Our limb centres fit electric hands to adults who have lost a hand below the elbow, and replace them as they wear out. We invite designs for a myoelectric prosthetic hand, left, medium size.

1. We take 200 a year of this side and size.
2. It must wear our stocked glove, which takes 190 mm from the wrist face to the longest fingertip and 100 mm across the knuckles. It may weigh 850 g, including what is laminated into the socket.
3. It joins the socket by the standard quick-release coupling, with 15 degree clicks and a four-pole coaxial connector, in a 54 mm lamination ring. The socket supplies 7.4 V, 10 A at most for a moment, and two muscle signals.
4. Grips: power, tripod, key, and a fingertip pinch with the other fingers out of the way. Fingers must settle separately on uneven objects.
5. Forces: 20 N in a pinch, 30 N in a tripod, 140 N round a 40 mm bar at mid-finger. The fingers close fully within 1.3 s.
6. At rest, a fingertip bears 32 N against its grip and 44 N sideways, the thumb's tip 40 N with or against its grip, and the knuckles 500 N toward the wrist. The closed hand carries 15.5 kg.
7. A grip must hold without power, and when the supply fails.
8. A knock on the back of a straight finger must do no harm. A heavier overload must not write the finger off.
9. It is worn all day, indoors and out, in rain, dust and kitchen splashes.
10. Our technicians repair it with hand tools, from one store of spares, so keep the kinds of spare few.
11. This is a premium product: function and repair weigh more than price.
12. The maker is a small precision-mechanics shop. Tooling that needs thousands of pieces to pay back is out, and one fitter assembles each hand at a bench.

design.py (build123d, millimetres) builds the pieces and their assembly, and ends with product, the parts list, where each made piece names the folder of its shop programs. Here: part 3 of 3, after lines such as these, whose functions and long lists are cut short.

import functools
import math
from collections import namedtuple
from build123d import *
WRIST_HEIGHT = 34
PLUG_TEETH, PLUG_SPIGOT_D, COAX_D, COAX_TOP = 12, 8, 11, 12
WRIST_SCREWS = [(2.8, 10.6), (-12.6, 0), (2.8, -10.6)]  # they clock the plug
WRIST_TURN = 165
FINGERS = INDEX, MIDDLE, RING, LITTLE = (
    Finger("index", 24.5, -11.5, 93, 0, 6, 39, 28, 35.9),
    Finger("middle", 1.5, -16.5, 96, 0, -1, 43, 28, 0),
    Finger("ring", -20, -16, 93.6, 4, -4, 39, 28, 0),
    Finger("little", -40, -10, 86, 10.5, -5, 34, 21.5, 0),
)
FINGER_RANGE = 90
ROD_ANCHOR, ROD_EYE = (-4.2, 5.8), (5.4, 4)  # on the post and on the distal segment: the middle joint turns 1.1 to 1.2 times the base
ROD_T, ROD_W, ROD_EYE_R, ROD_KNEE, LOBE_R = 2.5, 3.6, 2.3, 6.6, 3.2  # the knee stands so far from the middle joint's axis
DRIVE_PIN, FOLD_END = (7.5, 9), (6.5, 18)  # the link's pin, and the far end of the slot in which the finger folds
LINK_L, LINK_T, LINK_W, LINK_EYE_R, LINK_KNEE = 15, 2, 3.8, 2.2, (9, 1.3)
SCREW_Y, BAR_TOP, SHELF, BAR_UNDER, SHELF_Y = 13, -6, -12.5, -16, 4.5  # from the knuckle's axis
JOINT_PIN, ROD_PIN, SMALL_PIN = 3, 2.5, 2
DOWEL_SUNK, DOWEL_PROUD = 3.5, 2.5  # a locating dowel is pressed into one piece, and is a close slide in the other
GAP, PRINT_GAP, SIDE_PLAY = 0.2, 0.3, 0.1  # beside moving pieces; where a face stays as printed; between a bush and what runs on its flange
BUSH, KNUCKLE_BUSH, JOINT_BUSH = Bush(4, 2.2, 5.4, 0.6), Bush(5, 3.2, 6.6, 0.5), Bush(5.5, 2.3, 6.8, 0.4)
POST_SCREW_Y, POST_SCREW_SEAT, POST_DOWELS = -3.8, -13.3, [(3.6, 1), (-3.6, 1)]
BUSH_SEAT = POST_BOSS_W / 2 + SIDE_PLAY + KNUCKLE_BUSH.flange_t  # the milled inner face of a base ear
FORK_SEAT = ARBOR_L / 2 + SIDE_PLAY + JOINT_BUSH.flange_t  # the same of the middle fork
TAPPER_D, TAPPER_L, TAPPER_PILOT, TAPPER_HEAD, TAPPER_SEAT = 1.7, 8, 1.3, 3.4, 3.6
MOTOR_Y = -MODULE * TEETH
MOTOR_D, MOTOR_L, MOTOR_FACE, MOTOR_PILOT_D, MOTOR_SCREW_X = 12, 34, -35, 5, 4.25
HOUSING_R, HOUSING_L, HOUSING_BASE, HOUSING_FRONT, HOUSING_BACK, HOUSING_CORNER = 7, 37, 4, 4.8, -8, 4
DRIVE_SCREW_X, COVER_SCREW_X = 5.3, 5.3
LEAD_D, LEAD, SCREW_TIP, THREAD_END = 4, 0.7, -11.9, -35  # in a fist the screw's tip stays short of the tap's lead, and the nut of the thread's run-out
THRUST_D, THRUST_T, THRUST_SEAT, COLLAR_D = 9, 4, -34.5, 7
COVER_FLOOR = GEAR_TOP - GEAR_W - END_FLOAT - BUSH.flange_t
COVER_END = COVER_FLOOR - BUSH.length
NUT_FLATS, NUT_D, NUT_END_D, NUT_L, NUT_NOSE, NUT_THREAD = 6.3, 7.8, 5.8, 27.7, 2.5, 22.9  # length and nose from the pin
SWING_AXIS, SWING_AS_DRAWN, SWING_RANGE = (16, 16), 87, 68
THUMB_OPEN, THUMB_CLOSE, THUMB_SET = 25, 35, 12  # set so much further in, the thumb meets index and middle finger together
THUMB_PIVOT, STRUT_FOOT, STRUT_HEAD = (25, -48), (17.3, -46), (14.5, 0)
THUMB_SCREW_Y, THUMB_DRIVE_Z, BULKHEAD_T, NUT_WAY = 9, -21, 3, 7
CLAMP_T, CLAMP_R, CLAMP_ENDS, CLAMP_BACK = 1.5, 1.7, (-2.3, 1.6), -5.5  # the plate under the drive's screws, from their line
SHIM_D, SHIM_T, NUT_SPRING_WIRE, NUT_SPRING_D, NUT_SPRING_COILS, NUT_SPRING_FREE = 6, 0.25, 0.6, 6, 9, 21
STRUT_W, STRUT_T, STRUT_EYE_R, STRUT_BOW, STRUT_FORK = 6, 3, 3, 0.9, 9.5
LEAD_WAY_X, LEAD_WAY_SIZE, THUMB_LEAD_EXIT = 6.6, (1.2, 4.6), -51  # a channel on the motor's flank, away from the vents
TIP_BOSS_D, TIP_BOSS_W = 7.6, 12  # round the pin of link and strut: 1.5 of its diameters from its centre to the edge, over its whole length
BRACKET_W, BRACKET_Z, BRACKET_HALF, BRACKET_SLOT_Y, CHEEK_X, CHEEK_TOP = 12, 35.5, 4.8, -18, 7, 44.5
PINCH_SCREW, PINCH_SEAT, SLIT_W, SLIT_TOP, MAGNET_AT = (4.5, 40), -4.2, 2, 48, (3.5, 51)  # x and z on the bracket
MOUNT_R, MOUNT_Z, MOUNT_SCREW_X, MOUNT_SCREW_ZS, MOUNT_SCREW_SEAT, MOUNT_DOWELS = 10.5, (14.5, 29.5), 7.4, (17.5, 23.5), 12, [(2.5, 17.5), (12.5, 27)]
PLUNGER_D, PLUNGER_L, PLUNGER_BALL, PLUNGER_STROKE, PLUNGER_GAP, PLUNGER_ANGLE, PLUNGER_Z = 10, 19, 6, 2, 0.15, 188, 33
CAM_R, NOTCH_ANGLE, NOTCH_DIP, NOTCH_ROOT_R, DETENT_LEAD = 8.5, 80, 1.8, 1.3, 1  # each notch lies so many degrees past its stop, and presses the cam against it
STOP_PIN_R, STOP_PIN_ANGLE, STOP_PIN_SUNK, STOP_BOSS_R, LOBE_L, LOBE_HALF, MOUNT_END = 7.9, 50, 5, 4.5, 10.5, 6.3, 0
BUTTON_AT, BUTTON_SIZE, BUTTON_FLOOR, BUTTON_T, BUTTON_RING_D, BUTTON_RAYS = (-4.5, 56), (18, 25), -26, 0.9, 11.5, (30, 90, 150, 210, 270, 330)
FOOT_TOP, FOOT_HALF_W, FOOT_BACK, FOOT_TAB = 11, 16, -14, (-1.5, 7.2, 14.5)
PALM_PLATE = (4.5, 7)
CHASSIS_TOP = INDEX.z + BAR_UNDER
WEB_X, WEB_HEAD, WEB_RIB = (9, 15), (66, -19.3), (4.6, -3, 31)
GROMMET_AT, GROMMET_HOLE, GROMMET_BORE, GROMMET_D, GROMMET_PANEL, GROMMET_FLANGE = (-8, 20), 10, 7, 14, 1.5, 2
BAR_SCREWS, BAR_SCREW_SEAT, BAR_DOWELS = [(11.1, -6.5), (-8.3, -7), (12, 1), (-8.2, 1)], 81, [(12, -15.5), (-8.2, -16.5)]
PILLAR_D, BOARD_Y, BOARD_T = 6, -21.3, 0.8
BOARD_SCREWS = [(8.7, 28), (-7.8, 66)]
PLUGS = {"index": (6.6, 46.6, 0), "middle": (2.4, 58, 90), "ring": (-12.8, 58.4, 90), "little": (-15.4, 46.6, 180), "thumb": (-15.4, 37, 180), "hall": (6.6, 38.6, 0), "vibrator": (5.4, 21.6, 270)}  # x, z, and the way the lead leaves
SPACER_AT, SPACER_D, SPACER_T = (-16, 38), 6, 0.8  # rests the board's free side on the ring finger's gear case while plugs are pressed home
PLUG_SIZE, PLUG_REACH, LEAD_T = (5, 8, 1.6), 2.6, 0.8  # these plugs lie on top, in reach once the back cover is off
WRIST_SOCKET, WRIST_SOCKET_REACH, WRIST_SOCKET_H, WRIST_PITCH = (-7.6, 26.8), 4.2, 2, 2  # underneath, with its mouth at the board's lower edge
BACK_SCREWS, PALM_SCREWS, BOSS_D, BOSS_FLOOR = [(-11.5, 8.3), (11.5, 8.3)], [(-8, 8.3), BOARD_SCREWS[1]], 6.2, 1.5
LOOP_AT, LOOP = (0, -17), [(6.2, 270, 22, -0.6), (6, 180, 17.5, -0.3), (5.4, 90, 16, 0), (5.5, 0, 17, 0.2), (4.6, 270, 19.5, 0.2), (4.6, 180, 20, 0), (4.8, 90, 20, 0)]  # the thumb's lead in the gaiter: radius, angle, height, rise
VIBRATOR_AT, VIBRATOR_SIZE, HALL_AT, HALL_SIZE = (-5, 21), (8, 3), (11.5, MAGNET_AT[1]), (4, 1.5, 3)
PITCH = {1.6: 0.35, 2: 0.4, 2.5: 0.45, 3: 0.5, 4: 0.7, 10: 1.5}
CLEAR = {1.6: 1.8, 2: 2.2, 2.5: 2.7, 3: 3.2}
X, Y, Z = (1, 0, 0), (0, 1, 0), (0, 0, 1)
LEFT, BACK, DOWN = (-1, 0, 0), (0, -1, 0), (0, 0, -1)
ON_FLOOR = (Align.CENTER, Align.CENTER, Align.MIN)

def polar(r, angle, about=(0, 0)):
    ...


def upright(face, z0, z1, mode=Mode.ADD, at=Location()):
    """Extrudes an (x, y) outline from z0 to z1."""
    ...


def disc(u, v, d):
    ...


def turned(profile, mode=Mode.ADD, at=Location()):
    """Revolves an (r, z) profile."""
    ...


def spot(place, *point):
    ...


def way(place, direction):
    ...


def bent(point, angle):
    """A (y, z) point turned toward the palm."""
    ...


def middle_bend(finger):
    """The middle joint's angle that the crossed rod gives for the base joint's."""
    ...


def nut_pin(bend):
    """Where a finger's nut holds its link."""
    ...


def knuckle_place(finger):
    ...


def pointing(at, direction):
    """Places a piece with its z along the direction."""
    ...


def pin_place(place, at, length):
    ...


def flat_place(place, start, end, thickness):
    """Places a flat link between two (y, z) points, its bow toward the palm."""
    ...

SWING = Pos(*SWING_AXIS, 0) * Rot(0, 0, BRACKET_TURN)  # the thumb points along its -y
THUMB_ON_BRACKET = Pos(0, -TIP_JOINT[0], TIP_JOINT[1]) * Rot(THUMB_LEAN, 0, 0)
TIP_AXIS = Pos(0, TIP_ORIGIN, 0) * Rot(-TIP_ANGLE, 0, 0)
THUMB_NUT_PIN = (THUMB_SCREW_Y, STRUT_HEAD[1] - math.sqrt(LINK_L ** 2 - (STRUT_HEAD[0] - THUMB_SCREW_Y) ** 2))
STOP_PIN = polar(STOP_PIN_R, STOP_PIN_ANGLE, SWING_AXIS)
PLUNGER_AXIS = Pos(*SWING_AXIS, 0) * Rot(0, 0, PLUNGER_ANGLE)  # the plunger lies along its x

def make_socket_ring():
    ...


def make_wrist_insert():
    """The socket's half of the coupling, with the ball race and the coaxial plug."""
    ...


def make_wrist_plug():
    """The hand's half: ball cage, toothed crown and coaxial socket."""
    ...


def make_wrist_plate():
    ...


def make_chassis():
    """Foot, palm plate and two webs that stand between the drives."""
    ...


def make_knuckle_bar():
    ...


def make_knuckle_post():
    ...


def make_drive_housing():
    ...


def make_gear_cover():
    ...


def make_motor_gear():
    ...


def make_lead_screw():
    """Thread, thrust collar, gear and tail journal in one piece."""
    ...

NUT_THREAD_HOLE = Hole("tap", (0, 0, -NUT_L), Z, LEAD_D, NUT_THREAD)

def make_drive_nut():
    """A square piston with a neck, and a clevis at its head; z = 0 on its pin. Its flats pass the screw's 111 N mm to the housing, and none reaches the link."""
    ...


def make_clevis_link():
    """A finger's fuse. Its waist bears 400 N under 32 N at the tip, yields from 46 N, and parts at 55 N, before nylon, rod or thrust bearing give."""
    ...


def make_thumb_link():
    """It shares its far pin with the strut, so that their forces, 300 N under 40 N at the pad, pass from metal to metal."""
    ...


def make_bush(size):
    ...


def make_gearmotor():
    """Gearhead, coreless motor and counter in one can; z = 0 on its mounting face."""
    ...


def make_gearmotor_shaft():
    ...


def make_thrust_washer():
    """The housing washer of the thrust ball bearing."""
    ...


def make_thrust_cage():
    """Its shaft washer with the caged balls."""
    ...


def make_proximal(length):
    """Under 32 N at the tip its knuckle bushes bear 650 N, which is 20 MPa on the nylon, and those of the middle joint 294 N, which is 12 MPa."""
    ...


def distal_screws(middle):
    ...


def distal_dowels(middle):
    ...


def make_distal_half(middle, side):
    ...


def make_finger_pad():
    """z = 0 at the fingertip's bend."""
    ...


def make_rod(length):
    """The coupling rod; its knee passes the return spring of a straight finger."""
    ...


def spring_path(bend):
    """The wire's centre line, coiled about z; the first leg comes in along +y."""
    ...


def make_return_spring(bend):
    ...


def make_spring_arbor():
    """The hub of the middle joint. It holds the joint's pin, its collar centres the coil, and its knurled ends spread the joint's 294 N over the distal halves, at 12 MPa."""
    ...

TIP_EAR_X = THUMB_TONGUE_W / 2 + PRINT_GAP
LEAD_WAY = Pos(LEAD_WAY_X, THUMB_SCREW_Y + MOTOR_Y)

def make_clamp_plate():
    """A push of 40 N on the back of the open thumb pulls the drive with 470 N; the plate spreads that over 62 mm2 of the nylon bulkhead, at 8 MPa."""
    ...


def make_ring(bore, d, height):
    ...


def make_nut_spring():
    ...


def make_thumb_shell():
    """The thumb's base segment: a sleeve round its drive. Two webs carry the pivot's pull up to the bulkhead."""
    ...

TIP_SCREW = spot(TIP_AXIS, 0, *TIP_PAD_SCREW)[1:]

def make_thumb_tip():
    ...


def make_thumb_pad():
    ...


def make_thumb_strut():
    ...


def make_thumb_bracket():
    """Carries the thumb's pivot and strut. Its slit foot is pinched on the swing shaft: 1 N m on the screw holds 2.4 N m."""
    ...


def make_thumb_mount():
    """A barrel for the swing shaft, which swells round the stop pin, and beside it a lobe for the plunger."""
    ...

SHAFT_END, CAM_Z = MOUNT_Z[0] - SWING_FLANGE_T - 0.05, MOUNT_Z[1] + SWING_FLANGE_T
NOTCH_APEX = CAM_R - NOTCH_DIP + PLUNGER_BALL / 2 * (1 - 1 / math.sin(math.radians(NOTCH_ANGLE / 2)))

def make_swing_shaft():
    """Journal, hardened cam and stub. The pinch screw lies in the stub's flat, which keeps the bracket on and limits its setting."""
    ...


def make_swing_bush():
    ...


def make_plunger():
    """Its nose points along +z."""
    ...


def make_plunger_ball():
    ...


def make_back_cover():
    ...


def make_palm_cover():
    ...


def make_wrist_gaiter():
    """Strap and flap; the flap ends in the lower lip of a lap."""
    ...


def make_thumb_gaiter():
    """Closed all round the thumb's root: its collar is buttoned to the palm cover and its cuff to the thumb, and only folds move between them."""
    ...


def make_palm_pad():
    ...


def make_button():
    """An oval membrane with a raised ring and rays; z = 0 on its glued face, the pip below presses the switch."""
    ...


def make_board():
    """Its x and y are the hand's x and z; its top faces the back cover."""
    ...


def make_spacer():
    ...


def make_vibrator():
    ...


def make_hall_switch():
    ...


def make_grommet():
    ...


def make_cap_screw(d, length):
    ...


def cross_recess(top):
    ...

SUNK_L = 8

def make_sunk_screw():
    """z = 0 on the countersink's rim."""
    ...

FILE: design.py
def make_tapping_screw():
    with BuildPart() as screw:
        turned([(0, -TAPPER_L), (0.15, -TAPPER_L), (TAPPER_D / 2, 1.4 - TAPPER_L), (TAPPER_D / 2, 0), (1.6, 0), (1.6, 0.8), (1.1, 1.4), (0, 1.4)])
        cross_recess(1.4)
    return screw.part


def make_dowel(d, length):
    with BuildPart() as pin:
        Cylinder(d / 2, length, align=ON_FLOOR)
        chamfer(pin.edges().filter_by(GeomType.CIRCLE), d / 10)
    return pin.part


def make_knurled_pin(d, length, middle=0):
    """The knurl is drawn as a band: so long in the middle, or else at the far end."""
    with BuildPart() as pin:
        add(make_dowel(d, length))
        upright(disc(0, 0, d + 0.04), *(((length - middle) / 2, (length + middle) / 2) if middle else (length - 1.9, length - 0.3)))
    return pin.part


WASHER_D, WASHER_T = 9, 0.8


def make_washer():
    return make_ring(CLEAR[3], WASHER_D, WASHER_T)


def make_shim():
    return make_ring(JOINT_PIN + 0.05, SHIM_D, SHIM_T)


if __name__ == "__main__":
    hand = Pos(0, 0, WRIST_HEIGHT)
    knuckles = [hand * knuckle_place(f) for f in FINGERS]
    proximals = [place * Rot(-f.bend, 0, 0) for f, place in zip(FINGERS, knuckles)]
    distals = [place * Pos(0, 0, f.length) * Rot(-middle_bend(f), 0, 0) for f, place in zip(FINGERS, proximals)]
    rod_eyes = [spot(knuckle.inverse() * place, 0, *ROD_EYE)[1:] for knuckle, place in zip(knuckles, distals)]
    rods = [flat_place(place, ROD_ANCHOR, eye, ROD_T) for place, eye in zip(knuckles, rod_eyes)]
    springs = [place * Plane((0, 0, f.length), x_dir=BACK, z_dir=LEFT).location for f, place in zip(FINGERS, proximals)]
    swing = hand * SWING
    thumb = swing * THUMB_ON_BRACKET
    drives = [*(place * Pos(0, SCREW_Y, BAR_UNDER) for place in knuckles), thumb * Pos(0, THUMB_SCREW_Y, THUMB_DRIVE_Z)]
    motors = [place * Pos(0, MOTOR_Y, MOTOR_FACE) for place in drives]

    nuts = [*(place * Pos(0, *nut_pin(f.bend)) for f, place in zip(FINGERS, knuckles)), thumb * Pos(0, *THUMB_NUT_PIN)]
    links = [*(flat_place(place, nut_pin(f.bend), bent(DRIVE_PIN, f.bend), LINK_T) for f, place in zip(FINGERS, knuckles)), flat_place(thumb, THUMB_NUT_PIN, STRUT_HEAD, LINK_T)]
    pivots = [*((place, (0, 0)) for place in proximals), (thumb, THUMB_PIVOT)]
    flank = math.radians(NOTCH_ANGLE / 2)
    ball_out = (PLUNGER_BALL / 2 + NOTCH_APEX * math.sin(flank)) / math.sin(flank - math.radians(DETENT_LEAD))
    pushed_in = ball_out - PLUNGER_BALL / 2 + PLUNGER_STROKE - CAM_R - PLUNGER_GAP
    plunger = hand * PLUNGER_AXIS * pointing((CAM_R + PLUNGER_GAP, 0, PLUNGER_Z), LEFT)
    board = hand * Plane.XZ.offset(-BOARD_Y).location
    sides = (1, -1)
    free_sides = [X if f.x > 0 else LEFT for f in FINGERS]

    post, housing, gear_cover, lead_screw, motor_gear = make_knuckle_post(), make_drive_housing(), make_gear_cover(), make_lead_screw(), make_motor_gear()
    nut, link, bush, knuckle_bush, pad, swing_bush = make_drive_nut(), make_clevis_link(), make_bush(BUSH), make_bush(KNUCKLE_BUSH), make_finger_pad(), make_swing_bush()
    gearmotor, gearmotor_shaft, thrust_washer, thrust_cage = make_gearmotor(), make_gearmotor_shaft(), make_thrust_washer(), make_thrust_cage()
    proximal, rod, spring = make_proximal(INDEX.length), make_rod(INDEX.length), make_return_spring(0)
    arbor, joint_bush, rod_pin = make_spring_arbor(), make_bush(JOINT_BUSH), make_knurled_pin(ROD_PIN, 11)
    nut_cross_pin, link_pin = make_knurled_pin(SMALL_PIN, 6), make_knurled_pin(SMALL_PIN, 16, LINK_T)
    front_half, rear_half = (make_distal_half(MIDDLE.middle, side) for side in sides)
    cap_screw, dowel, sunk_screw, tapper = functools.cache(make_cap_screw), functools.cache(make_dowel), make_sunk_screw(), make_tapping_screw()

    assembly = Compound(children=[
        hand * make_socket_ring(),  # Socket ring-1
        hand * make_wrist_insert(),  # Wrist insert-1
        hand * make_wrist_plug(),  # Wrist plug-1
        hand * make_wrist_plate(),  # Wrist plate-1
        hand * make_chassis(),  # Chassis-1
        *[hand * Pos(*at, FOOT_TOP) * cap_screw(3, 16) for at in WRIST_SCREWS],  # Wrist screw
        hand * make_knuckle_bar(),  # Knuckle bar-1
        *[hand * Pos(*at, BAR_SCREW_SEAT) * cap_screw(2.5, 10) for at in BAR_SCREWS],  # Bar screw
        *[hand * Pos(*at, CHASSIS_TOP - DOWEL_SUNK) * dowel(SMALL_PIN, 6) for at in BAR_DOWELS],  # Bar dowel
        *[place * post for place in knuckles],  # Knuckle post
        *[place * pointing((0, POST_SCREW_Y, POST_SCREW_SEAT), DOWN) * cap_screw(2.5, 12) for place in knuckles],  # Post screw
        *[place * Pos(*at, BAR_TOP - DOWEL_SUNK) * dowel(SMALL_PIN, 6) for place in knuckles for at in POST_DOWELS],  # Post dowel
        *[place * housing for place in drives],  # Drive housing
        *[place * gear_cover for place in drives],  # Gear cover
        *[place * pointing((side * COVER_SCREW_X, MOTOR_Y / 2, COVER_END), DOWN) * cap_screw(1.6, 12) for place in drives for side in sides],  # Gear cover screw
        *[place * gearmotor for place in motors[:4]],  # Finger gearmotor
        *[place * gearmotor_shaft for place in motors[:4]],  # Finger gearmotor shaft
        motors[4] * gearmotor,  # Thumb gearmotor-1
        motors[4] * gearmotor_shaft,  # Thumb gearmotor shaft-1
        *[place * pointing((side * MOTOR_SCREW_X, MOTOR_Y, -HOUSING_L), DOWN) * cap_screw(1.6, 4) for place in drives for side in sides],  # Motor screw
        *[place * Pos(0, MOTOR_Y, 0) * motor_gear for place in drives],  # Motor gear
        *[place * lead_screw for place in drives],  # Lead screw
        *[place * Pos(0, 0, THRUST_SEAT) * thrust_washer for place in drives],  # Thrust bearing washer
        *[place * Pos(0, 0, THRUST_SEAT) * thrust_cage for place in drives],  # Thrust bearing cage
        *[place * nut for place in nuts],  # Drive nut
        *[pin_place(place, (0, 0), 6) * nut_cross_pin for place in nuts],  # Nut pin
        *[place * link for place in links[:4]],  # Clevis link
        links[4] * make_thumb_link(),  # Thumb link-1
        *[pin_place(place, DRIVE_PIN, 16) * link_pin for place in proximals],  # Link pin
        pin_place(thumb, STRUT_HEAD, TIP_BOSS_W) * make_knurled_pin(ROD_PIN, TIP_BOSS_W),  # Thumb link pin-1
        *[place * Pos(side * DRIVE_SCREW_X, 0, SHELF - BAR_UNDER) * sunk_screw for place in drives[:4] for side in sides],  # Drive screw
        *[place * pointing((side * BUSH_SEAT, *at), (-side, 0, 0)) * knuckle_bush for place, at in pivots for side in sides],  # Knuckle bush
        *[place * pointing((side * FORK_SEAT, 0, f.length), (-side, 0, 0)) * joint_bush for f, place in zip(FINGERS, proximals) for side in sides],  # Joint bush
        *[thumb * pointing((side * (TIP_EAR_X + BUSH.length), 0, 0), (side, 0, 0)) * bush for side in sides],  # Bush
        *[place * Pos(0, 0, COVER_FLOOR) * bush for place in drives],  # Bush
        *[proximals[k] * proximal for k in (0, 2)],  # Proximal segment
        proximals[1] * make_proximal(MIDDLE.length),  # Long proximal segment-1
        proximals[3] * make_proximal(LITTLE.length),  # Short proximal segment-1
        *[rods[k] * rod for k in (0, 2)],  # Coupling rod
        rods[1] * make_rod(MIDDLE.length),  # Long coupling rod-1
        rods[3] * make_rod(LITTLE.length),  # Short coupling rod-1
        *[place * front_half for place in distals[:3]],  # Distal screw half
        *[place * rear_half for place in distals[:3]],  # Distal boss half
        distals[3] * make_distal_half(LITTLE.middle, 1),  # Short distal screw half-1
        distals[3] * make_distal_half(LITTLE.middle, -1),  # Short distal boss half-1
        *[pin_place(place, at, 6) * dowel(SMALL_PIN, 6) for f, place in zip(FINGERS, distals) for at in distal_dowels(f.middle)],  # Tip dowel
        *[place * Pos(0, 0, f.middle) * pad for f, place in zip(FINGERS, distals)],  # Finger pad
        *[place * pointing((TAPPER_SEAT, *at), X) * tapper for f, place in zip(FINGERS, distals) for at in distal_screws(f.middle)],  # Tip screw
        springs[0] * make_return_spring(middle_bend(INDEX)),  # Index return spring-1
        *[place * spring for place in springs[1:]],  # Return spring
        *[pin_place(place, (0, 0), 18) * dowel(JOINT_PIN, 18) for place in knuckles],  # Knuckle pin
        *[pin_place(place, (0, 0), 0) * arbor for place in distals],  # Spring arbor
        *[pin_place(place, (0, 0), 18) * dowel(JOINT_PIN, 18) for place in distals],  # Joint pin
        *[pin_place(place, ROD_ANCHOR, 8) * dowel(SMALL_PIN, 8) for place in knuckles],  # Anchor pin
        *[pin_place(place, ROD_EYE, 11) * rod_pin for place in distals],  # Rod pin
        hand * make_thumb_mount(),  # Thumb mount-1
        *[hand * pointing((MOUNT_SCREW_X, MOUNT_SCREW_SEAT, z), Y) * cap_screw(3, 10) for z in MOUNT_SCREW_ZS],  # Mount screw
        *[hand * pointing((x, PALM_PLATE[1] - DOWEL_PROUD, z), Y) * dowel(SMALL_PIN, 6) for x, z in MOUNT_DOWELS],  # Mount dowel
        *[swing * pointing((0, 0, z), up) * swing_bush for z, up in zip(MOUNT_Z, (DOWN, Z))],  # Swing bush
        hand * Pos(*STOP_PIN, MOUNT_Z[1] - STOP_PIN_SUNK) * dowel(JOINT_PIN, 10),  # Stop pin-1
        swing * make_swing_shaft(),  # Swing shaft-1
        swing * Pos(0, 0, SHAFT_END - WASHER_T) * make_washer(),  # Swing washer-1
        swing * pointing((0, 0, SHAFT_END - WASHER_T), DOWN) * cap_screw(3, 6),  # Swing screw-1
        swing * make_thumb_bracket(),  # Thumb bracket-1
        plunger * make_plunger(),  # Ball plunger-1
        plunger * Pos(0, 0, -pushed_in) * make_plunger_ball(),  # Plunger ball-1
        swing * pointing((PINCH_SCREW[0], PINCH_SEAT, PINCH_SCREW[1]), BACK) * cap_screw(3, 10),  # Pinch screw-1
        swing * pointing((MAGNET_AT[0], BRACKET_HALF, MAGNET_AT[1]), BACK) * dowel(3, 2),  # Magnet-1
        thumb * make_thumb_shell(),  # Thumb shell-1
        drives[4] * Pos(0, 0, BULKHEAD_T) * make_clamp_plate(),  # Clamp plate-1
        *[drives[4] * Pos(side * DRIVE_SCREW_X, 0, BULKHEAD_T + CLAMP_T) * cap_screw(1.6, 8) for side in sides],  # Thumb drive screw
        drives[4] * Pos(0, 0, COVER_FLOOR + BUSH.flange_t) * make_shim(),  # Shim-1
        drives[4] * Pos(0, 0, THRUST_SEAT) * make_nut_spring(),  # Nut spring-1
        pin_place(thumb, THUMB_PIVOT, 18) * dowel(JOINT_PIN, 18),  # Knuckle pin-5
        flat_place(thumb, STRUT_FOOT, STRUT_HEAD, STRUT_W) * make_thumb_strut(),  # Thumb strut-1
        pin_place(thumb, STRUT_FOOT, 12) * dowel(SMALL_PIN, 12),  # Strut pin-1
        thumb * make_thumb_tip(),  # Thumb tip-1
        pin_place(thumb, (0, 0), 14) * make_knurled_pin(JOINT_PIN, 14, 5),  # Thumb tip pin-1
        thumb * TIP_AXIS * make_thumb_pad(),  # Thumb pad-1
        thumb * pointing((TAPPER_SEAT, *TIP_SCREW), X) * tapper,  # Tip screw-9
        board * make_board(),  # Control board-1
        board * Pos(*SPACER_AT) * make_spacer(),  # Board spacer-1
        *[board * Pos(*at, BOARD_T) * cap_screw(1.6, 5) for at in BOARD_SCREWS],  # Board screw
        hand * pointing((WEB_X[1], *VIBRATOR_AT), X) * make_vibrator(),  # Vibrator-1
        hand * Pos(HALL_AT[0], PALM_PLATE[1], HALL_AT[1]) * make_hall_switch(),  # Hall switch-1
        hand * pointing((GROMMET_AT[0], PALM_PLATE[0], GROMMET_AT[1]), Y) * make_grommet(),  # Grommet-1
        hand * make_back_cover(),  # Back cover-1
        hand * make_palm_cover(),  # Palm cover-1
        *[hand * pointing((x, FOOT_BACK - BOSS_FLOOR, z), BACK) * cap_screw(2, 6) for x, z in BACK_SCREWS],  # Cover screw
        *[hand * pointing((x, PALM_PLATE[1] + BOSS_FLOOR, z), Y) * cap_screw(2, 6) for x, z in PALM_SCREWS],  # Cover screw
        hand * Plane.XZ.offset(-BUTTON_FLOOR).location * Pos(*BUTTON_AT) * make_button(),  # Button-1
        hand * make_wrist_gaiter(),  # Wrist gaiter-1
        hand * make_thumb_gaiter(),  # Thumb gaiter-1
        hand * make_palm_pad(),  # Palm pad-1
    ])

    def copies(name, *numbers):
        return [f"{name}-{n}" for n in numbers]

    def pair(name, n):
        return copies(name, 2 * n - 1, 2 * n)

    def axis(place, at=(0, 0), direction=LEFT):
        """Positive turns close the hand."""
        return {"at": spot(place, 0, *at), "axis": way(place, direction)}

    def put(names, place=hand, direction=Z, travel=25):
        return {"put": [names] if isinstance(names, str) else names, "from": way(place, direction), "travel": travel}

    def put_by(name, place, *moves):
        return {"put": [name], "path": [way(place, move) for move in moves]}

    def lead(d, *stations):
        """A cable through (body, place, point, direction)."""
        return {"d": d, "finish": "black rubber", "through": [[body, spot(place, *point), way(place, direction)] for body, place, point, direction in stations]}

    digits = [f.name for f in FINGERS] + ["thumb"]
    proximal_names = ["Proximal segment-1", "Long proximal segment-1", "Proximal segment-2", "Short proximal segment-1"]
    rod_names = ["Coupling rod-1", "Long coupling rod-1", "Coupling rod-2", "Short coupling rod-1"]
    half_names = [*([f"Distal boss half-{n}", f"Distal screw half-{n}"] for n in (1, 2, 3)), ["Short distal boss half-1", "Short distal screw half-1"]]
    spring_names = ["Index return spring-1", *copies("Return spring", 1, 2, 3)]
    motor_names = [*([f"Finger gearmotor-{n}", f"Finger gearmotor shaft-{n}"] for n in (1, 2, 3, 4)), ["Thumb gearmotor-1", "Thumb gearmotor shaft-1"]]

    bodies = {
        "socket": ["Socket ring-1", "Wrist insert-1"],
        "palm": ["Wrist plug-1", "Wrist plate-1", "Chassis-1", "Knuckle bar-1", "Thumb mount-1", "Stop pin-1", "Ball plunger-1", "Control board-1", "Board spacer-1", "Vibrator-1", "Hall switch-1", "Grommet-1",
                 "Back cover-1", "Palm cover-1", "Button-1", "Wrist gaiter-1", "Palm pad-1", *copies("Wrist screw", 1, 2, 3),
                 *(c for name in ("Mount screw", "Mount dowel", "Bar dowel", "Swing bush", "Board screw") for c in pair(name, 1)), *(c for name in ("Drive screw", "Post dowel") for c in copies(name, *range(1, 9))),
                 *(c for name in ("Bar screw", "Knuckle post", "Post screw", "Knuckle pin", "Anchor pin", "Cover screw") for c in copies(name, 1, 2, 3, 4))],
        "swing shaft": ["Swing shaft-1", "Swing washer-1", "Swing screw-1"],
        "thumb bracket": ["Thumb bracket-1", "Pinch screw-1", "Magnet-1", "Knuckle pin-5", "Strut pin-1", "Thumb gaiter-1"],
        "detent ball": ["Plunger ball-1"],
        "thumb proximal": ["Thumb shell-1", "Clamp plate-1", "Shim-1", "Nut spring-1", *pair("Thumb drive screw", 1), *pair("Knuckle bush", 5), *pair("Bush", 1)],
        "thumb distal": ["Thumb tip-1", "Thumb tip pin-1", "Thumb link pin-1", "Thumb pad-1", "Tip screw-9"],
        "thumb strut": ["Thumb strut-1"],
    }
    joints = [
        {"name": "wrist turn", "type": "hinge", "on": "socket", "moves": "palm", **axis(hand, direction=Z), "range": [-WRIST_TURN, WRIST_TURN], "holds_by": ["Wrist plug-1", "Wrist insert-1"]},
        {"name": "thumb swing", "type": "hinge", "on": "palm", "moves": "swing shaft", **axis(swing, (0, MOUNT_Z[1]), DOWN), "range": [0, SWING_RANGE], "holds_by": ["Plunger ball-1", "Swing shaft-1"]},
        {"name": "thumb set", "type": "hinge", "on": "swing shaft", "moves": "thumb bracket", **axis(swing, (0, PINCH_SCREW[1]), DOWN), "range": [-THUMB_SET, 0], "holds_by": ["Thumb bracket-1", "Swing shaft-1"]},
        {"name": "detent", "type": "slide", "on": "palm", "moves": "detent ball", **axis(plunger, direction=DOWN), "range": [-pushed_in, PLUNGER_STROKE - pushed_in]},
        {"name": "thumb base", "type": "hinge", "on": "thumb bracket", "moves": "thumb proximal", **axis(thumb, THUMB_PIVOT), "range": [-THUMB_OPEN, THUMB_CLOSE]},
        {"name": "thumb end", "type": "hinge", "on": "thumb proximal", "moves": "thumb distal", **axis(thumb)},
        {"name": "thumb strut", "type": "hinge", "on": "thumb bracket", "moves": "thumb strut", **axis(thumb, STRUT_FOOT)},
    ]
    loops = [{"between": [body, "thumb distal"], **axis(thumb, STRUT_HEAD)} for body in ("thumb strut", "thumb link")]
    stops = [*({"joint": "thumb swing", "at": at, "between": ["Swing shaft-1", "Stop pin-1"]} for at in (0, SWING_RANGE)),
             *({"joint": "thumb set", "at": at, "between": ["Pinch screw-1", "Swing shaft-1"]} for at in (-THUMB_SET, 0)),
             {"joint": "thumb base", "at": -THUMB_OPEN, "between": ["Gear cover-5", "Thumb bracket-1"]}]
    joins = [["Wrist insert-1", "Socket ring-1", "glue"], *([c, "Chassis-1", "press"] for c in pair("Bar dowel", 1)),
             *([c, "Thumb mount-1", "press"] for c in ("Stop pin-1", *pair("Swing bush", 1), *pair("Mount dowel", 1))),
             *([c, "Thumb bracket-1", "press"] for c in ("Knuckle pin-5", "Strut pin-1")), ["Magnet-1", "Thumb bracket-1", "glue"],
             *([c, "Thumb shell-1", "press"] for c in (*pair("Knuckle bush", 5), *pair("Bush", 1))), *([c, "Thumb tip-1", "press"] for c in ("Thumb tip pin-1", "Thumb link pin-1")),
             ["Thrust bearing washer-5", "Drive housing-5", "glue"], ["Thumb pad-1", "Thumb tip-1", "glue"], ["Board spacer-1", "Control board-1", "glue"], ["Vibrator-1", "Chassis-1", "glue"], ["Hall switch-1", "Chassis-1", "glue"], ["Button-1", "Back cover-1", "glue"], ["Palm pad-1", "Palm cover-1", "glue"],
             ["Back cover-1", "Knuckle bar-1", "snap"], *(["Wrist gaiter-1", c, "snap"] for c in ("Back cover-1", "Palm cover-1")),
             *(["Thumb gaiter-1", c, "snap"] for c in ("Thumb shell-1", "Palm cover-1")), ["Thumb gaiter-1", "Wrist gaiter-1", "glue"]]
    couples, drive_list, torsion_springs, drive_steps, finger_steps, bar_steps = [], [], [], [], [], []

    for n, (name, place, nut_place, (case, shaft)) in enumerate(zip(digits, drives, nuts, motor_names), 1):
        frame, is_thumb = ("thumb proximal", True) if name == "thumb" else ("palm", False)
        link_body = ["Thumb link-1"] if is_thumb else [f"Clevis link-{n}", f"Link pin-{n}"]
        bodies[frame] += [f"Drive housing-{n}", f"Gear cover-{n}", f"Bush-{2 + n}", f"Thrust bearing washer-{n}", case, *pair("Gear cover screw", n), *pair("Motor screw", n)]
        bodies |= {f"{name} motor": [shaft, f"Motor gear-{n}"], f"{name} screw": [f"Lead screw-{n}", f"Thrust bearing cage-{n}"],
                   f"{name} nut": [f"Drive nut-{n}", f"Nut pin-{n}"], f"{name} link": link_body}
        joints += [{"name": f"{name} motor", "type": "hinge", "on": frame, "moves": f"{name} motor", **axis(place, (MOTOR_Y, MOTOR_FACE), Z)},
                   {"name": f"{name} screw", "type": "hinge", "on": frame, "moves": f"{name} screw", **axis(place, (0, COVER_FLOOR), Z)},
                   {"name": f"{name} nut", "type": "slide", "on": frame, "moves": f"{name} nut", **axis(nut_place, direction=DOWN)},
                   {"name": f"{name} link", "type": "hinge", "on": f"{name} nut", "moves": f"{name} link", **axis(nut_place)}]
        couples += [{"follows": f"{name} screw", "drive": f"{name} nut", "ratio": 360 / LEAD, "between": [f"Lead screw-{n}", f"Drive nut-{n}"]},
                    {"follows": f"{name} motor", "drive": f"{name} screw", "ratio": -1, "between": [f"Motor gear-{n}", f"Lead screw-{n}"]}]
        joins += [[f"Motor gear-{n}", shaft, "glue"], [f"Bush-{2 + n}", f"Gear cover-{n}", "press"], [f"Nut pin-{n}", f"Drive nut-{n}", "press"]]
        # 225 N at each nut takes 3.3 A in a finger's motor, of 2 mN m an ampere, on a lever of 11 mm, and 1.3 A in the thumb's, of 3.7, on 7.5 mm; rated is at 1.2 A and 0.65 A.
        # That is 25 N in a pinch; in a tripod the controller holds both fingers to 2.4 A, which gives 35 N.
        # In a power grip it closes the fingers at 4 V, then tightens one after another with 5.2 A, which gives 350 N at the nut.
        # The screws lock themselves (lead angle 3.6 degrees, friction angle 6.6), so a grip is held without current.
        # Nothing moves at power-up. When the supply fails, the bridges sleep and the counts are written to flash, and they hold, since no screw can turn.
        # A digit opens only on the wearer's signal. It breaks loose at the full current, one finger after another, and runs the last 10 degrees to its stop at a fifth of its speed
        # and half its pinch current, so that its screw cannot wedge there; its count is set anew only when it then stalls within 5 degrees of that stop.
        drive_list.append({"joint": f"{name} base", "by": [case, shaft], **({"rated": 0.8, "peak": 1.7, "speed": 88} if is_thumb else {"rated": 0.85, "peak": 3.7, "speed": 82})})
        drive_steps.append([
            {"group": f"{name} gear cover", "steps": [{"put": [f"Gear cover-{n}"]}, put(f"Bush-{2 + n}", place)]},
            {"group": f"{name} nut", "steps": [{"put": [f"Drive nut-{n}"]}, put(link_body[0], place), put(f"Nut pin-{n}", place, X)]},
            {"group": f"{name} drive", "steps": [
                {"put": [f"Drive housing-{n}"]}, put([case, shaft], place, Z, 45), put(pair("Motor screw", n), place, DOWN), put(f"Motor gear-{n}", place, DOWN),
                put([f"Thrust bearing washer-{n}", f"Thrust bearing cage-{n}"], place, DOWN), put(f"Lead screw-{n}", place, DOWN, 35), *[put("Shim-1", place, DOWN)] * is_thumb,
                put(f"@{name} gear cover", place, DOWN), put(pair("Gear cover screw", n), place, DOWN), put("Nut spring-1" if is_thumb else f"@{name} nut", place, Z, 35)]}])

    for n, (f, knuckle, first, second, segment, rod_name, halves, spring_name) in enumerate(zip(FINGERS, knuckles, proximals, distals, proximal_names, rod_names, half_names, spring_names), 1):
        name, free_side = f.name, free_sides[n - 1]
        bodies |= {f"{name} proximal": [segment, *pair("Knuckle bush", n), *pair("Joint bush", n), spring_name],
                   f"{name} distal": [*halves, f"Finger pad-{n}", f"Spring arbor-{n}", f"Joint pin-{n}", f"Rod pin-{n}", *pair("Tip screw", n), *pair("Tip dowel", n)], f"{name} rod": [rod_name]}
        # The tips meet the palm at 82 to 86 degrees, the index the opposed thumb sooner, and the current limit stops them there.
        joints += [{"name": f"{name} base", "type": "hinge", "on": "palm", "moves": f"{name} proximal", **axis(knuckle), "range": [-f.bend, FINGER_RANGE - f.bend]},
                   {"name": f"{name} middle joint", "type": "hinge", "on": f"{name} proximal", "moves": f"{name} distal", **axis(second)},
                   {"name": f"{name} rod", "type": "hinge", "on": "palm", "moves": f"{name} rod", **axis(knuckle, ROD_ANCHOR)}]
        stops.append({"joint": f"{name} base", "at": -f.bend, "between": [f"Drive nut-{n}", "Knuckle bar-1"]})
        loops += [{"between": [f"{name} rod", f"{name} distal"], **axis(second, ROD_EYE)}, {"between": [f"{name} link", f"{name} proximal"], **axis(first, DRIVE_PIN)}]
        joins += [*([c, "Knuckle bar-1", "press"] for c in pair("Post dowel", n)), *([f"{pin}-{n}", f"Knuckle post-{n}", "press"] for pin in ("Knuckle pin", "Anchor pin")),
                  *([c, segment, "press"] for c in (*pair("Knuckle bush", n), *pair("Joint bush", n))), [f"Rod pin-{n}", halves[1], "press"], [f"Link pin-{n}", f"Clevis link-{n}", "press"],
                  *([f"Spring arbor-{n}", c, "press"] for c in (*halves, f"Joint pin-{n}")),
                  *([f"Finger pad-{n}", half, "glue"] for half in halves)]
        legs = spring_path(middle_bend(f))
        torsion_springs.append({"copy": spring_name, "from": [f"{name} proximal", spot(springs[n - 1], *(legs[0] @ 0))], "to": [f"{name} distal", spot(springs[n - 1], *(legs[2] @ 1))]})
        # The fork hides the rod's far pin in a bent finger, and its near pin in a straight one: that pin goes in first.
        first_pin, last_pin = (f"Rod pin-{n}", f"Anchor pin-{n}")[::1 if f.bend else -1]
        rod_steps = [put(rod_name, second if f.bend else knuckle, (0, 1, -1) if f.bend else (0, -1, 1)), put(first_pin, knuckle, X, 15)]
        # A finger is pinned to its post on the bench, where the far bush stands on the anvil and takes the force.
        finger_steps += [
            *drive_steps[n - 1],
            {"group": f"{name} proximal", "steps": [
                {"put": [segment]}, *(put_by(c, first, (-4 * side, 0, 0), (0, 0, out)) for kind, out in (("Knuckle bush", -15), ("Joint bush", 15)) for c, side in zip(pair(kind, n), sides))]},
            {"group": f"{name} distal", "steps": [
                {"put": [halves[0]]}, *(put(c, second, X) for c in (pair("Tip dowel", n), f"Spring arbor-{n}", spring_name, f"Finger pad-{n}", halves[1], pair("Tip screw", n))), *(rod_steps if f.bend else [])]},
            {"group": f"{name} finger", "steps": [
                {"put": [f"Knuckle post-{n}"]}, *([] if f.bend else rod_steps), put(f"@{name} proximal", first, Z if f.bend else (0, *polar(1, 79)), 55), put(f"Knuckle pin-{n}", knuckle, free_side, 20),
                put(f"@{name} distal", first, (0, *polar(1, 65)) if f.bend else Z, 55), put([f"Joint pin-{n}", last_pin], second, X, 20)]}]
        bar_steps.append([put(pair("Post dowel", n), knuckle), put(f"@{name} finger", knuckle), put(f"Post screw-{n}", knuckle, DOWN, 15),
                          put(f"@{name} drive", knuckle, DOWN, 40), put(pair("Drive screw", n), knuckle, Z, 10), put(f"Link pin-{n}", knuckle, free_side, 20)])

    order = [
        *finger_steps,
        {"group": "knuckles", "steps": [{"put": ["Knuckle bar-1"]}, *(step for k in (1, 2, 0, 3) for step in bar_steps[k])]},  # a neighbour would block the link's pin
        *drive_steps[4],
        {"group": "thumb tip", "steps": [{"put": ["Thumb tip-1"]}, put("Thumb pad-1", thumb * TIP_AXIS, Y), put("Tip screw-9", thumb, X)]},
        {"group": "thumb", "steps": [
            {"put": ["Thumb shell-1"]}, *(put_by(c, thumb, (-4 * side, 0, 0), (0, 15, 0)) for c, side in zip(pair("Knuckle bush", 5), sides)), put("@thumb drive", thumb, DOWN, 50),
            put("Clamp plate-1", thumb), put(pair("Thumb drive screw", 1), thumb),  # tightened to 0.08 N m, which is 8 MPa under the plate
            put("@thumb nut", thumb, Z, 50), put("@thumb tip", thumb), put("Thumb tip pin-1", thumb, X), put("Bush-1", thumb, X), put("Bush-2", thumb, LEFT)]},
        {"group": "thumb bracket", "steps": [{"put": ["Thumb bracket-1"]}, put("Magnet-1", swing, Y), put("Thumb strut-1", thumb), put("Strut pin-1", thumb, LEFT)]},
        {"group": "thumb mount", "steps": [
            {"put": ["Thumb mount-1"]}, put(pair("Mount dowel", 1), direction=BACK), put("Swing bush-1", direction=DOWN), put(["Swing bush-2", "Stop pin-1"]), put("Swing shaft-1"),
            put("Swing washer-1", direction=DOWN), put("Swing screw-1", direction=DOWN), put(["Ball plunger-1", "Plunger ball-1"], plunger, DOWN)]},
        {"put": ["Wrist insert-1", "Wrist plug-1"]}, put("Wrist plate-1"), put("Chassis-1"), put(copies("Wrist screw", 1, 3), travel=85), put_by("Wrist screw-2", hand, (0, 0, 20), (-15, 0, 0)),
        put("Vibrator-1", direction=X), put("Hall switch-1", direction=Y), put("Grommet-1", direction=Y), put(pair("Bar dowel", 1)),
        put_by("@knuckles", hand, (0, 0, 3), (0, -50, 0)), *(put_by(c, hand, (0, 0, 15), (0, 25, 0)) for c in pair("Bar screw", 1)), put(pair("Bar screw", 2), travel=100),
        put("@thumb mount", direction=Y, travel=30), put(pair("Mount screw", 1), direction=Y),
        put("Palm cover-1", direction=Y, travel=30), put(pair("Cover screw", 2), direction=Y), put("Palm pad-1", direction=Y, travel=10),
        put_by("@thumb bracket", swing, (0, 0, 9.5), (0, -40, 0)), put("Pinch screw-1", swing, BACK),
        put("@thumb", swing, BACK, 40), put("Knuckle pin-5", thumb, LEFT), put("Thumb link pin-1", thumb, X),
        {"group": "board", "steps": [{"put": ["Control board-1"]}, put("Board spacer-1", direction=Y)]}, put("@board", direction=BACK), put(pair("Board screw", 1), direction=BACK),
        put("Back cover-1", direction=BACK, travel=35), put(pair("Cover screw", 1), direction=BACK), put("Button-1", direction=BACK),
        put("Wrist gaiter-1", direction=DOWN, travel=120), put("Thumb gaiter-1", swing, BACK, 70), put("Socket ring-1", direction=DOWN, travel=35),
    ]

    def plug(name):
        x, z, angle = PLUGS[name]
        (x, z), (u, v) = polar(PLUG_REACH, angle, (x, z)), polar(-1, angle)
        return "palm", hand, (x, BOARD_Y - BOARD_T - LEAD_T / 2 - GAP, z), (u, 0, v)

    def motor_cap(body, place, angle):
        u, v = polar(0.3, angle)
        return body, place, (*polar(MOTOR_D / 2 + 0.1, angle, (0, MOTOR_Y)), -2.5), (u, v, -0.95)

    def in_palm(*stations):
        return [("palm", hand, point, direction) for point, direction in stations]

    def in_lead_way(out, z, direction=DOWN):
        return "thumb proximal", thumb * LEAD_WAY, (out, 0, z), direction

    def wrist_wire(k):
        start, end, y, mouth = (k - 2.5) * 1.15, WRIST_SOCKET[0] + (k - 2.5) * WRIST_PITCH, BOARD_Y + WRIST_SOCKET_H / 2, WRIST_SOCKET[1] - WRIST_SOCKET_REACH
        bend, slant = (mouth - COAX_TOP) / 2, ((end - start) / 14, -1, 0)
        return lead(1.4 if k < 4 else 0.9, *in_palm(((start, 0.8 * (-1) ** k, COAX_TOP), Z), ((start - 1.5, -bend, COAX_TOP + bend), slant), ((end + 1.5, y + bend, mouth - bend), slant), ((end, y, mouth), Z)))

    gx, gz = GROMMET_AT

    cables = [
        *(wrist_wire(k) for k in range(6)),
        lead(LEAD_T, motor_cap("palm", drives[0], 240), *in_palm(((19.5, -17, 60), (-0.2, -0.1, -1)), ((14.5, -22, 47.5), (-0.8, -0.5, -0.4))), plug("index")),
        lead(LEAD_T, motor_cap("palm", drives[1], 275), *in_palm(((2.4, -21.6, 69), (0, -0.2, -1))), plug("middle")),
        lead(LEAD_T, motor_cap("palm", drives[2], 305), *in_palm(((-13.6, -21.4, 68), (0.1, -0.4, -1))), plug("ring")),
        lead(LEAD_T, motor_cap("palm", drives[3], 305), *in_palm(((-30, -16, 57), (0.3, -0.3, -1)), ((-24, -21.6, 47.5), (0.8, -0.5, -0.3))), plug("little")),
        # The thumb's lead lies in a loose turn in the gaiter: 77 mm are free there, of which the closed thumb, swung aside, takes 56.
        lead(LEAD_T, in_lead_way(-0.5, THUMB_DRIVE_Z - 2.5, (0.3, 0, -1)), in_lead_way(0, -32), in_lead_way(0, THUMB_LEAD_EXIT), in_lead_way(1, -54.5), in_lead_way(1, -65),
             *(("thumb bracket", swing, (*polar(r, angle, LOOP_AT), z), (*polar(1, angle - 90), rise)) for r, angle, z, rise in LOOP),
             *in_palm(((8.6, 24, gz), (-0.4, -1, 0)), ((0, 17.3, gz), (-1, -0.5, 0)), ((gx, PALM_PLATE[1], gz), BACK), ((gx, 1, gz), BACK), ((-18, -13, 25), (-0.6, -0.6, 0.4)), ((-23, -21.3, 33), (0.1, -0.5, 0.9))), plug("thumb")),
        lead(LEAD_T, *in_palm(((HALL_AT[0] + HALL_SIZE[0] / 2, PALM_PLATE[1] + 0.8, HALL_AT[1]), (1, 0, 0.7)), ((WEB_X[1] + 0.8, 6.2, 55), (0.1, -0.8, 0.7)), ((WEB_X[1] + 0.6, -3, 56), (0, -1, -0.4)),
                              ((WEB_X[1] + 0.8, -15, 45), (0, -0.7, -0.7)), ((14, -22, 39.2), (-0.8, -0.6, -0.3))), plug("hall")),
        lead(LEAD_T, *in_palm(((WEB_X[1] + 1.5, VIBRATOR_AT[0] - VIBRATOR_SIZE[0] / 2, VIBRATOR_AT[1]), BACK), ((14, -16.5, 15.5), (-0.7, -0.4, -0.5)), ((7.5, -20.5, 13.8), (-0.8, -0.5, 0.3))), plug("vibrator")),
    ]

    def made(folder, material, finish, **more):
        return {"folder": folder, "material": material, "finish": finish, **more}

    def thread(male, d, start, end, pitch=None):
        return {"male": male, "d": d, "pitch": pitch or PITCH[d], "from": start, "to": end}

    def tapped(holes):
        return [thread(False, h.d, h.at, tuple(a + h.depth * b for a, b in zip(h.at, h.along))) for h in holes if h.kind == "tap"]

    shell, rubber, dark, bright = "#16161a paint", "#2b2b2b rubber", "#3a3a38 anodised aluminium", "polished aluminium"
    coupling = "quick-release wrist coupling with 15 degree detent and four-pole coaxial connector"
    detent = "ball plunger M10 x 19, slot, steel, heavy spring 57 to 104 N, with locking patch"
    dowels = {"Knuckle pin": (3, 18), "Joint pin": (3, 18), "Stop pin": (3, 10), "Strut pin": (2, 12), "Anchor pin": (2, 8), **{f"{piece} dowel": (2, 6) for piece in ("Post", "Bar", "Mount", "Tip")}}
    knurled = {"Thumb tip pin": (3, 14, "in the middle"), "Thumb link pin": (2.5, 12, "at one end"), "Link pin": (2, 16, "in the middle"), "Rod pin": (2.5, 11, "at one end"), "Nut pin": (2, 6, "at one end")}
    motor_threads = [thread(False, 1.6, (side * MOTOR_SCREW_X, 0, 0), (side * MOTOR_SCREW_X, 0, 3)) for side in sides]
    gearheads = {digit: f"coreless DC motor 12 x 34 with planetary gearhead {ratio}:1 and encoder, {winding}" for digit, ratio, winding in (("Finger", 14, "4 V 19000 rpm 3.3 A"), ("Thumb", 19, "7.4 V 19000 rpm 1.8 A"))}

    product = {
        "name": "Myoelectric prosthetic hand, left, medium",
        "yearly": 200,  # of this side and size
        "pieces": {
            "Socket ring": made("socket_ring", "aluminium 6061-T6", "black anodised aluminium"),
            "Wrist plate": made("wrist_plate", "aluminium 6061-T6", dark),
            "Chassis": made("chassis", "aluminium 7075-T6", "aluminium"),
            "Knuckle bar": made("knuckle_bar", "aluminium 6061-T6", bright),
            "Knuckle post": made("knuckle_post", "aluminium 6061-T6", bright),
            "Drive housing": made("drive_housing", "aluminium 6061-T6", dark),
            "Gear cover": made("gear_cover", "aluminium 6061-T6", dark),
            "Motor gear": made("motor_gear", "brass C360", "brass"),
            "Lead screw": made("lead_screw", "stainless steel 303", "stainless steel", threads=[thread(True, LEAD_D, (0, 0, SCREW_TIP), (0, 0, THREAD_END))]),
            "Drive nut": made("drive_nut", "phosphor bronze", "bronze", threads=tapped([NUT_THREAD_HOLE])),
            "Spring arbor": made("spring_arbor", "aluminium 7075-T6", dark),
            "Bush": made("bush", "phosphor bronze", "nickel"),
            "Knuckle bush": made("knuckle_bush", "phosphor bronze", "nickel"),
            "Joint bush": made("joint_bush", "phosphor bronze", "nickel"),
            "Clamp plate": made("clamp_plate", "stainless steel 304", "stainless steel"),
            "Nut spring": made("nut_spring", "stainless spring steel 301", "stainless steel"),
            **{name: made(name.lower().replace(" ", "_"), "PA12", shell) for name in (
                "Proximal segment", "Long proximal segment", "Short proximal segment", "Distal screw half", "Distal boss half", "Short distal screw half", "Short distal boss half", "Thumb shell", "Thumb tip", "Back cover", "Palm cover")},
            "Clevis link": made("clevis_link", "aluminium 5052-H32", "aluminium"),
            **{name: made(name.lower().replace(" ", "_"), "phosphor bronze", "nickel") for name in ("Thumb link", "Coupling rod", "Long coupling rod", "Short coupling rod")},
            **{name: made(name.lower().replace(" ", "_"), "stainless spring steel 301", "stainless steel", flexible=True) for name in ("Return spring", "Index return spring")},
            **{name: made(name.lower().replace(" ", "_"), "rubber EPDM", rubber) for name in ("Finger pad", "Thumb pad", "Palm pad", "Wrist gaiter", "Thumb gaiter", "Button")},
            "Thumb mount": made("thumb_mount", "aluminium 7075-T6", dark),
            "Thumb bracket": made("thumb_bracket", "aluminium 7075-T6", dark),
            "Thumb strut": made("thumb_strut", "aluminium 7075-T6", "#77776f anodised aluminium"),
            "Swing shaft": made("swing_shaft", "stainless steel 420", "stainless steel"),
            "Control board": made("control_board", "FR4", "green plastic"),
            "Wrist insert": {"bought": coupling, "material": "stainless steel and PA6", "finish": "dark grey steel", "grams": 45},
            "Wrist plug": {"bought": coupling, "material": "stainless steel and PA6", "finish": "dark grey steel", "grams": 60, "threads": [thread(False, 3, (*at, 0), (*at, -7)) for at in WRIST_SCREWS]},
            **{f"{digit} gearmotor": {"bought": name, "material": "steel", "finish": "steel", "grams": 20, "threads": motor_threads} for digit, name in gearheads.items()},
            **{f"{digit} gearmotor shaft": {"bought": name, "material": "steel", "finish": "steel", "grams": 0.7} for digit, name in gearheads.items()},
            **{f"Thrust bearing {part}": {"bought": "thrust ball bearing F4-9M, 4 x 9 x 4", "material": "hardened steel", "finish": "steel", "grams": grams} for part, grams in (("washer", 0.45), ("cage", 0.75))},
            "Swing bush": {"bought": "flanged plain bush 6 x 8 x 4, flange 12, plastic", "material": "filled pa6 with solid lubricant", "finish": "dark grey plastic", "grams": 0.22},
            "Ball plunger": {"bought": detent, "material": "mild steel", "finish": "blackened steel", "grams": 7.4, "threads": [thread(True, PLUNGER_D, (0, 0, -PLUNGER_L), (0, 0, 0))]},
            "Plunger ball": {"bought": detent, "material": "hardened steel", "finish": "hardened steel", "grams": 0.89},
            "Drive screw": {"bought": "countersunk screw ISO 7046 M1.6 x 8", "material": "stainless steel", "finish": "stainless steel", "grams": 0.12, "threads": [thread(True, 1.6, (0, 0, -1), (0, 0, -SUNK_L))]},
            "Swing washer": {"bought": "large washer ISO7093 M3, 9 x 0.8", "material": "stainless steel", "finish": "stainless steel", "grams": 0.35},
            "Shim": {"bought": "shim ring 3 x 6 x 0.25, steel, DIN 988, picked from 0.1 to 0.3", "material": "steel", "finish": "steel", "grams": 0.04},
            "Vibrator": {"bought": "coin vibration motor 8 x 3, 3 V 80 mA", "material": "steel", "finish": "steel", "grams": 0.8},
            "Hall switch": {"bought": "Hall switch, flat TO-92, 3.3 V, with leads", "material": "epoxy", "finish": "black plastic", "grams": 0.1},
            **{name: {"bought": size} for name, size in {
                "Wrist screw": "ISO4762 M3x16", "Mount screw": "ISO4762 M3x10", "Pinch screw": "ISO4762 M3x10", "Swing screw": "ISO4762 M3x6", "Bar screw": "ISO4762 M2.5x10", "Post screw": "ISO4762 M2.5x12",
                "Cover screw": "ISO4762 M2x6", "Board screw": "ISO4762 M1.6x5", "Thumb drive screw": "ISO4762 M1.6x8",
                "Gear cover screw": "ISO4762 M1.6x12", "Motor screw": "ISO4762 M1.6x4", "Tip screw": "TAPPING 1.7x8", "Magnet": "MAGNET 3x2"}.items()},
            **{name: {"bought": f"hardened dowel pin {d} m6 x {length}, stainless C1, ISO 8734", "material": "hardened stainless steel 420", "finish": "stainless steel", "grams": round(0.006 * d * d * length, 2)}
               for name, (d, length) in dowels.items()},
            **{name: {"bought": f"knurled hinge pin {d} x {length}, straight knurl {where}, hardened stainless", "material": "hardened stainless steel 420", "finish": "stainless steel", "grams": round(0.006 * d * d * length, 2)}
               for name, (d, length, where) in knurled.items()},
            "Board spacer": {"bought": "self-adhesive nylon spacer disc 6 x 0.8", "material": "PA6", "finish": "white plastic", "grams": 0.03},
            "Grommet": {"bought": "rubber grommet for a 10 mm hole, 10 x 7, 1.5 mm panel", "material": "rubber", "finish": "black rubber", "grams": 0.68, "flexible": True},
        },
        "bodies": bodies,
        "joins": joins,
        "joints": joints,
        "loops": loops,
        "couples": couples,
        "stops": stops,
        "followers": [{"joint": "detent", "between": ["Plunger ball-1", "Swing shaft-1"], "toward": -1}],
        "springs": [*torsion_springs, {"copy": "Nut spring-1", "from": ["thumb proximal", spot(drives[4], 0, 0, THRUST_SEAT)], "to": ["thumb nut", spot(nuts[4], 0, 0, -NUT_L)]}],
        "slings": [["Thumb gaiter-1", "palm", "thumb proximal"]],
        # Rails: 7.4 V from the socket's pack, which has its own fuse, protection and switch, by the coaxial plug to J1, 9.3 A for the instant in which all five stall; 3.3 V, 150 mA from U2,
        # which C16, behind D4, feeds for 4 ms after the supply has failed, while the counts are saved. D4 only keeps that store from the bridges; the coaxial plug and the keyed J1 fix the polarity.
        # The wrist lead is six single wires: two of AWG 20 for each pole, and two of AWG 26 for the electrodes, which reach U1's analogue inputs by a suppressor and a divider.
        # Motors: index and middle on U3, ring and little on U4, thumb on U5; shunts cut a finger off at 2 A while all four close, at 2.4 A in a tripod, at 3.3 A in a pinch and at 5.2 A when it tightens alone, and the thumb at 1.3 A. A flat lead of five AWG 28 cores, 4 x 0.8, to J2 to J6
        # brings each motor its two poles and its encoder 3.3 V, ground and the count.
        # Hall switch: three such cores to J7. Vibrator: two to J8, switched by Q1. The button presses SW1. The screws need no brake.
        # The thumb's lead is set in the grommet with silicone, which relieves its plug
        "cables": cables,
        "drives": drive_list,
        # The closed hand carries 15.5 kg, by a handle in the crook of its four fingers; the locked screws hold it, with the motors off.
        "tools": [{"on": name, "at": spot(place, 0, 9, f.length - 12), "payload_kg": 15.5 / 4} for f, place, name in zip(FINGERS, proximals, proximal_names)],
        "order": order,
        "show": [
            {"move": {"index base": -INDEX.bend, "thumb base": -20}, "seconds": 0.9},
            {"move": {"index base": 58 - INDEX.bend, "middle base": 70, "ring base": 72, "little base": 72}, "seconds": 1.2},
            {"move": {"index base": -INDEX.bend, "middle base": 0, "ring base": 0, "little base": 0, "thumb swing": SWING_RANGE, "wrist turn": -60}, "seconds": 1.2},
            {"move": {"index base": 10, "middle base": 65, "ring base": 70, "little base": 72, "thumb base": 16}, "seconds": 1.2},  # key grip
            {"move": {"index base": -INDEX.bend, "middle base": 0, "ring base": 0, "little base": 0, "thumb base": -20}, "seconds": 0.9},
            {"move": {"thumb swing": 0, "wrist turn": 0}, "seconds": 0.7},
            {"move": {"thumb set": -THUMB_SET}, "seconds": 0.4},
            {"move": {"index base": 1, "middle base": 40, "thumb base": 0}, "seconds": 0.7},  # tripod
            {"move": {"index base": -15, "middle base": 0, "thumb base": -10, "thumb set": 0}, "seconds": 0.7},
            {"move": {"index base": 0, "thumb base": 0}, "seconds": 0.5},  # pinch
        ],
        "stands": False,
        "mounted": ["Socket ring-1"],
        "part_of": "forearm prosthesis",
        "spec": {
            "grams": 715,
            "volts": 7.4,
            "size": [None, None, 188 + WRIST_HEIGHT],
            "loads": [{"on": "Finger pad-2", "newtons": 32, "way": BACK}, {"on": "Distal screw half-2", "newtons": 44, "way": LEFT},
                      {"on": "Thumb pad-1", "newtons": 40, "way": way(thumb * TIP_AXIS, BACK)}, {"on": "Knuckle bar-1", "newtons": 500, "way": DOWN}],
        },
    }
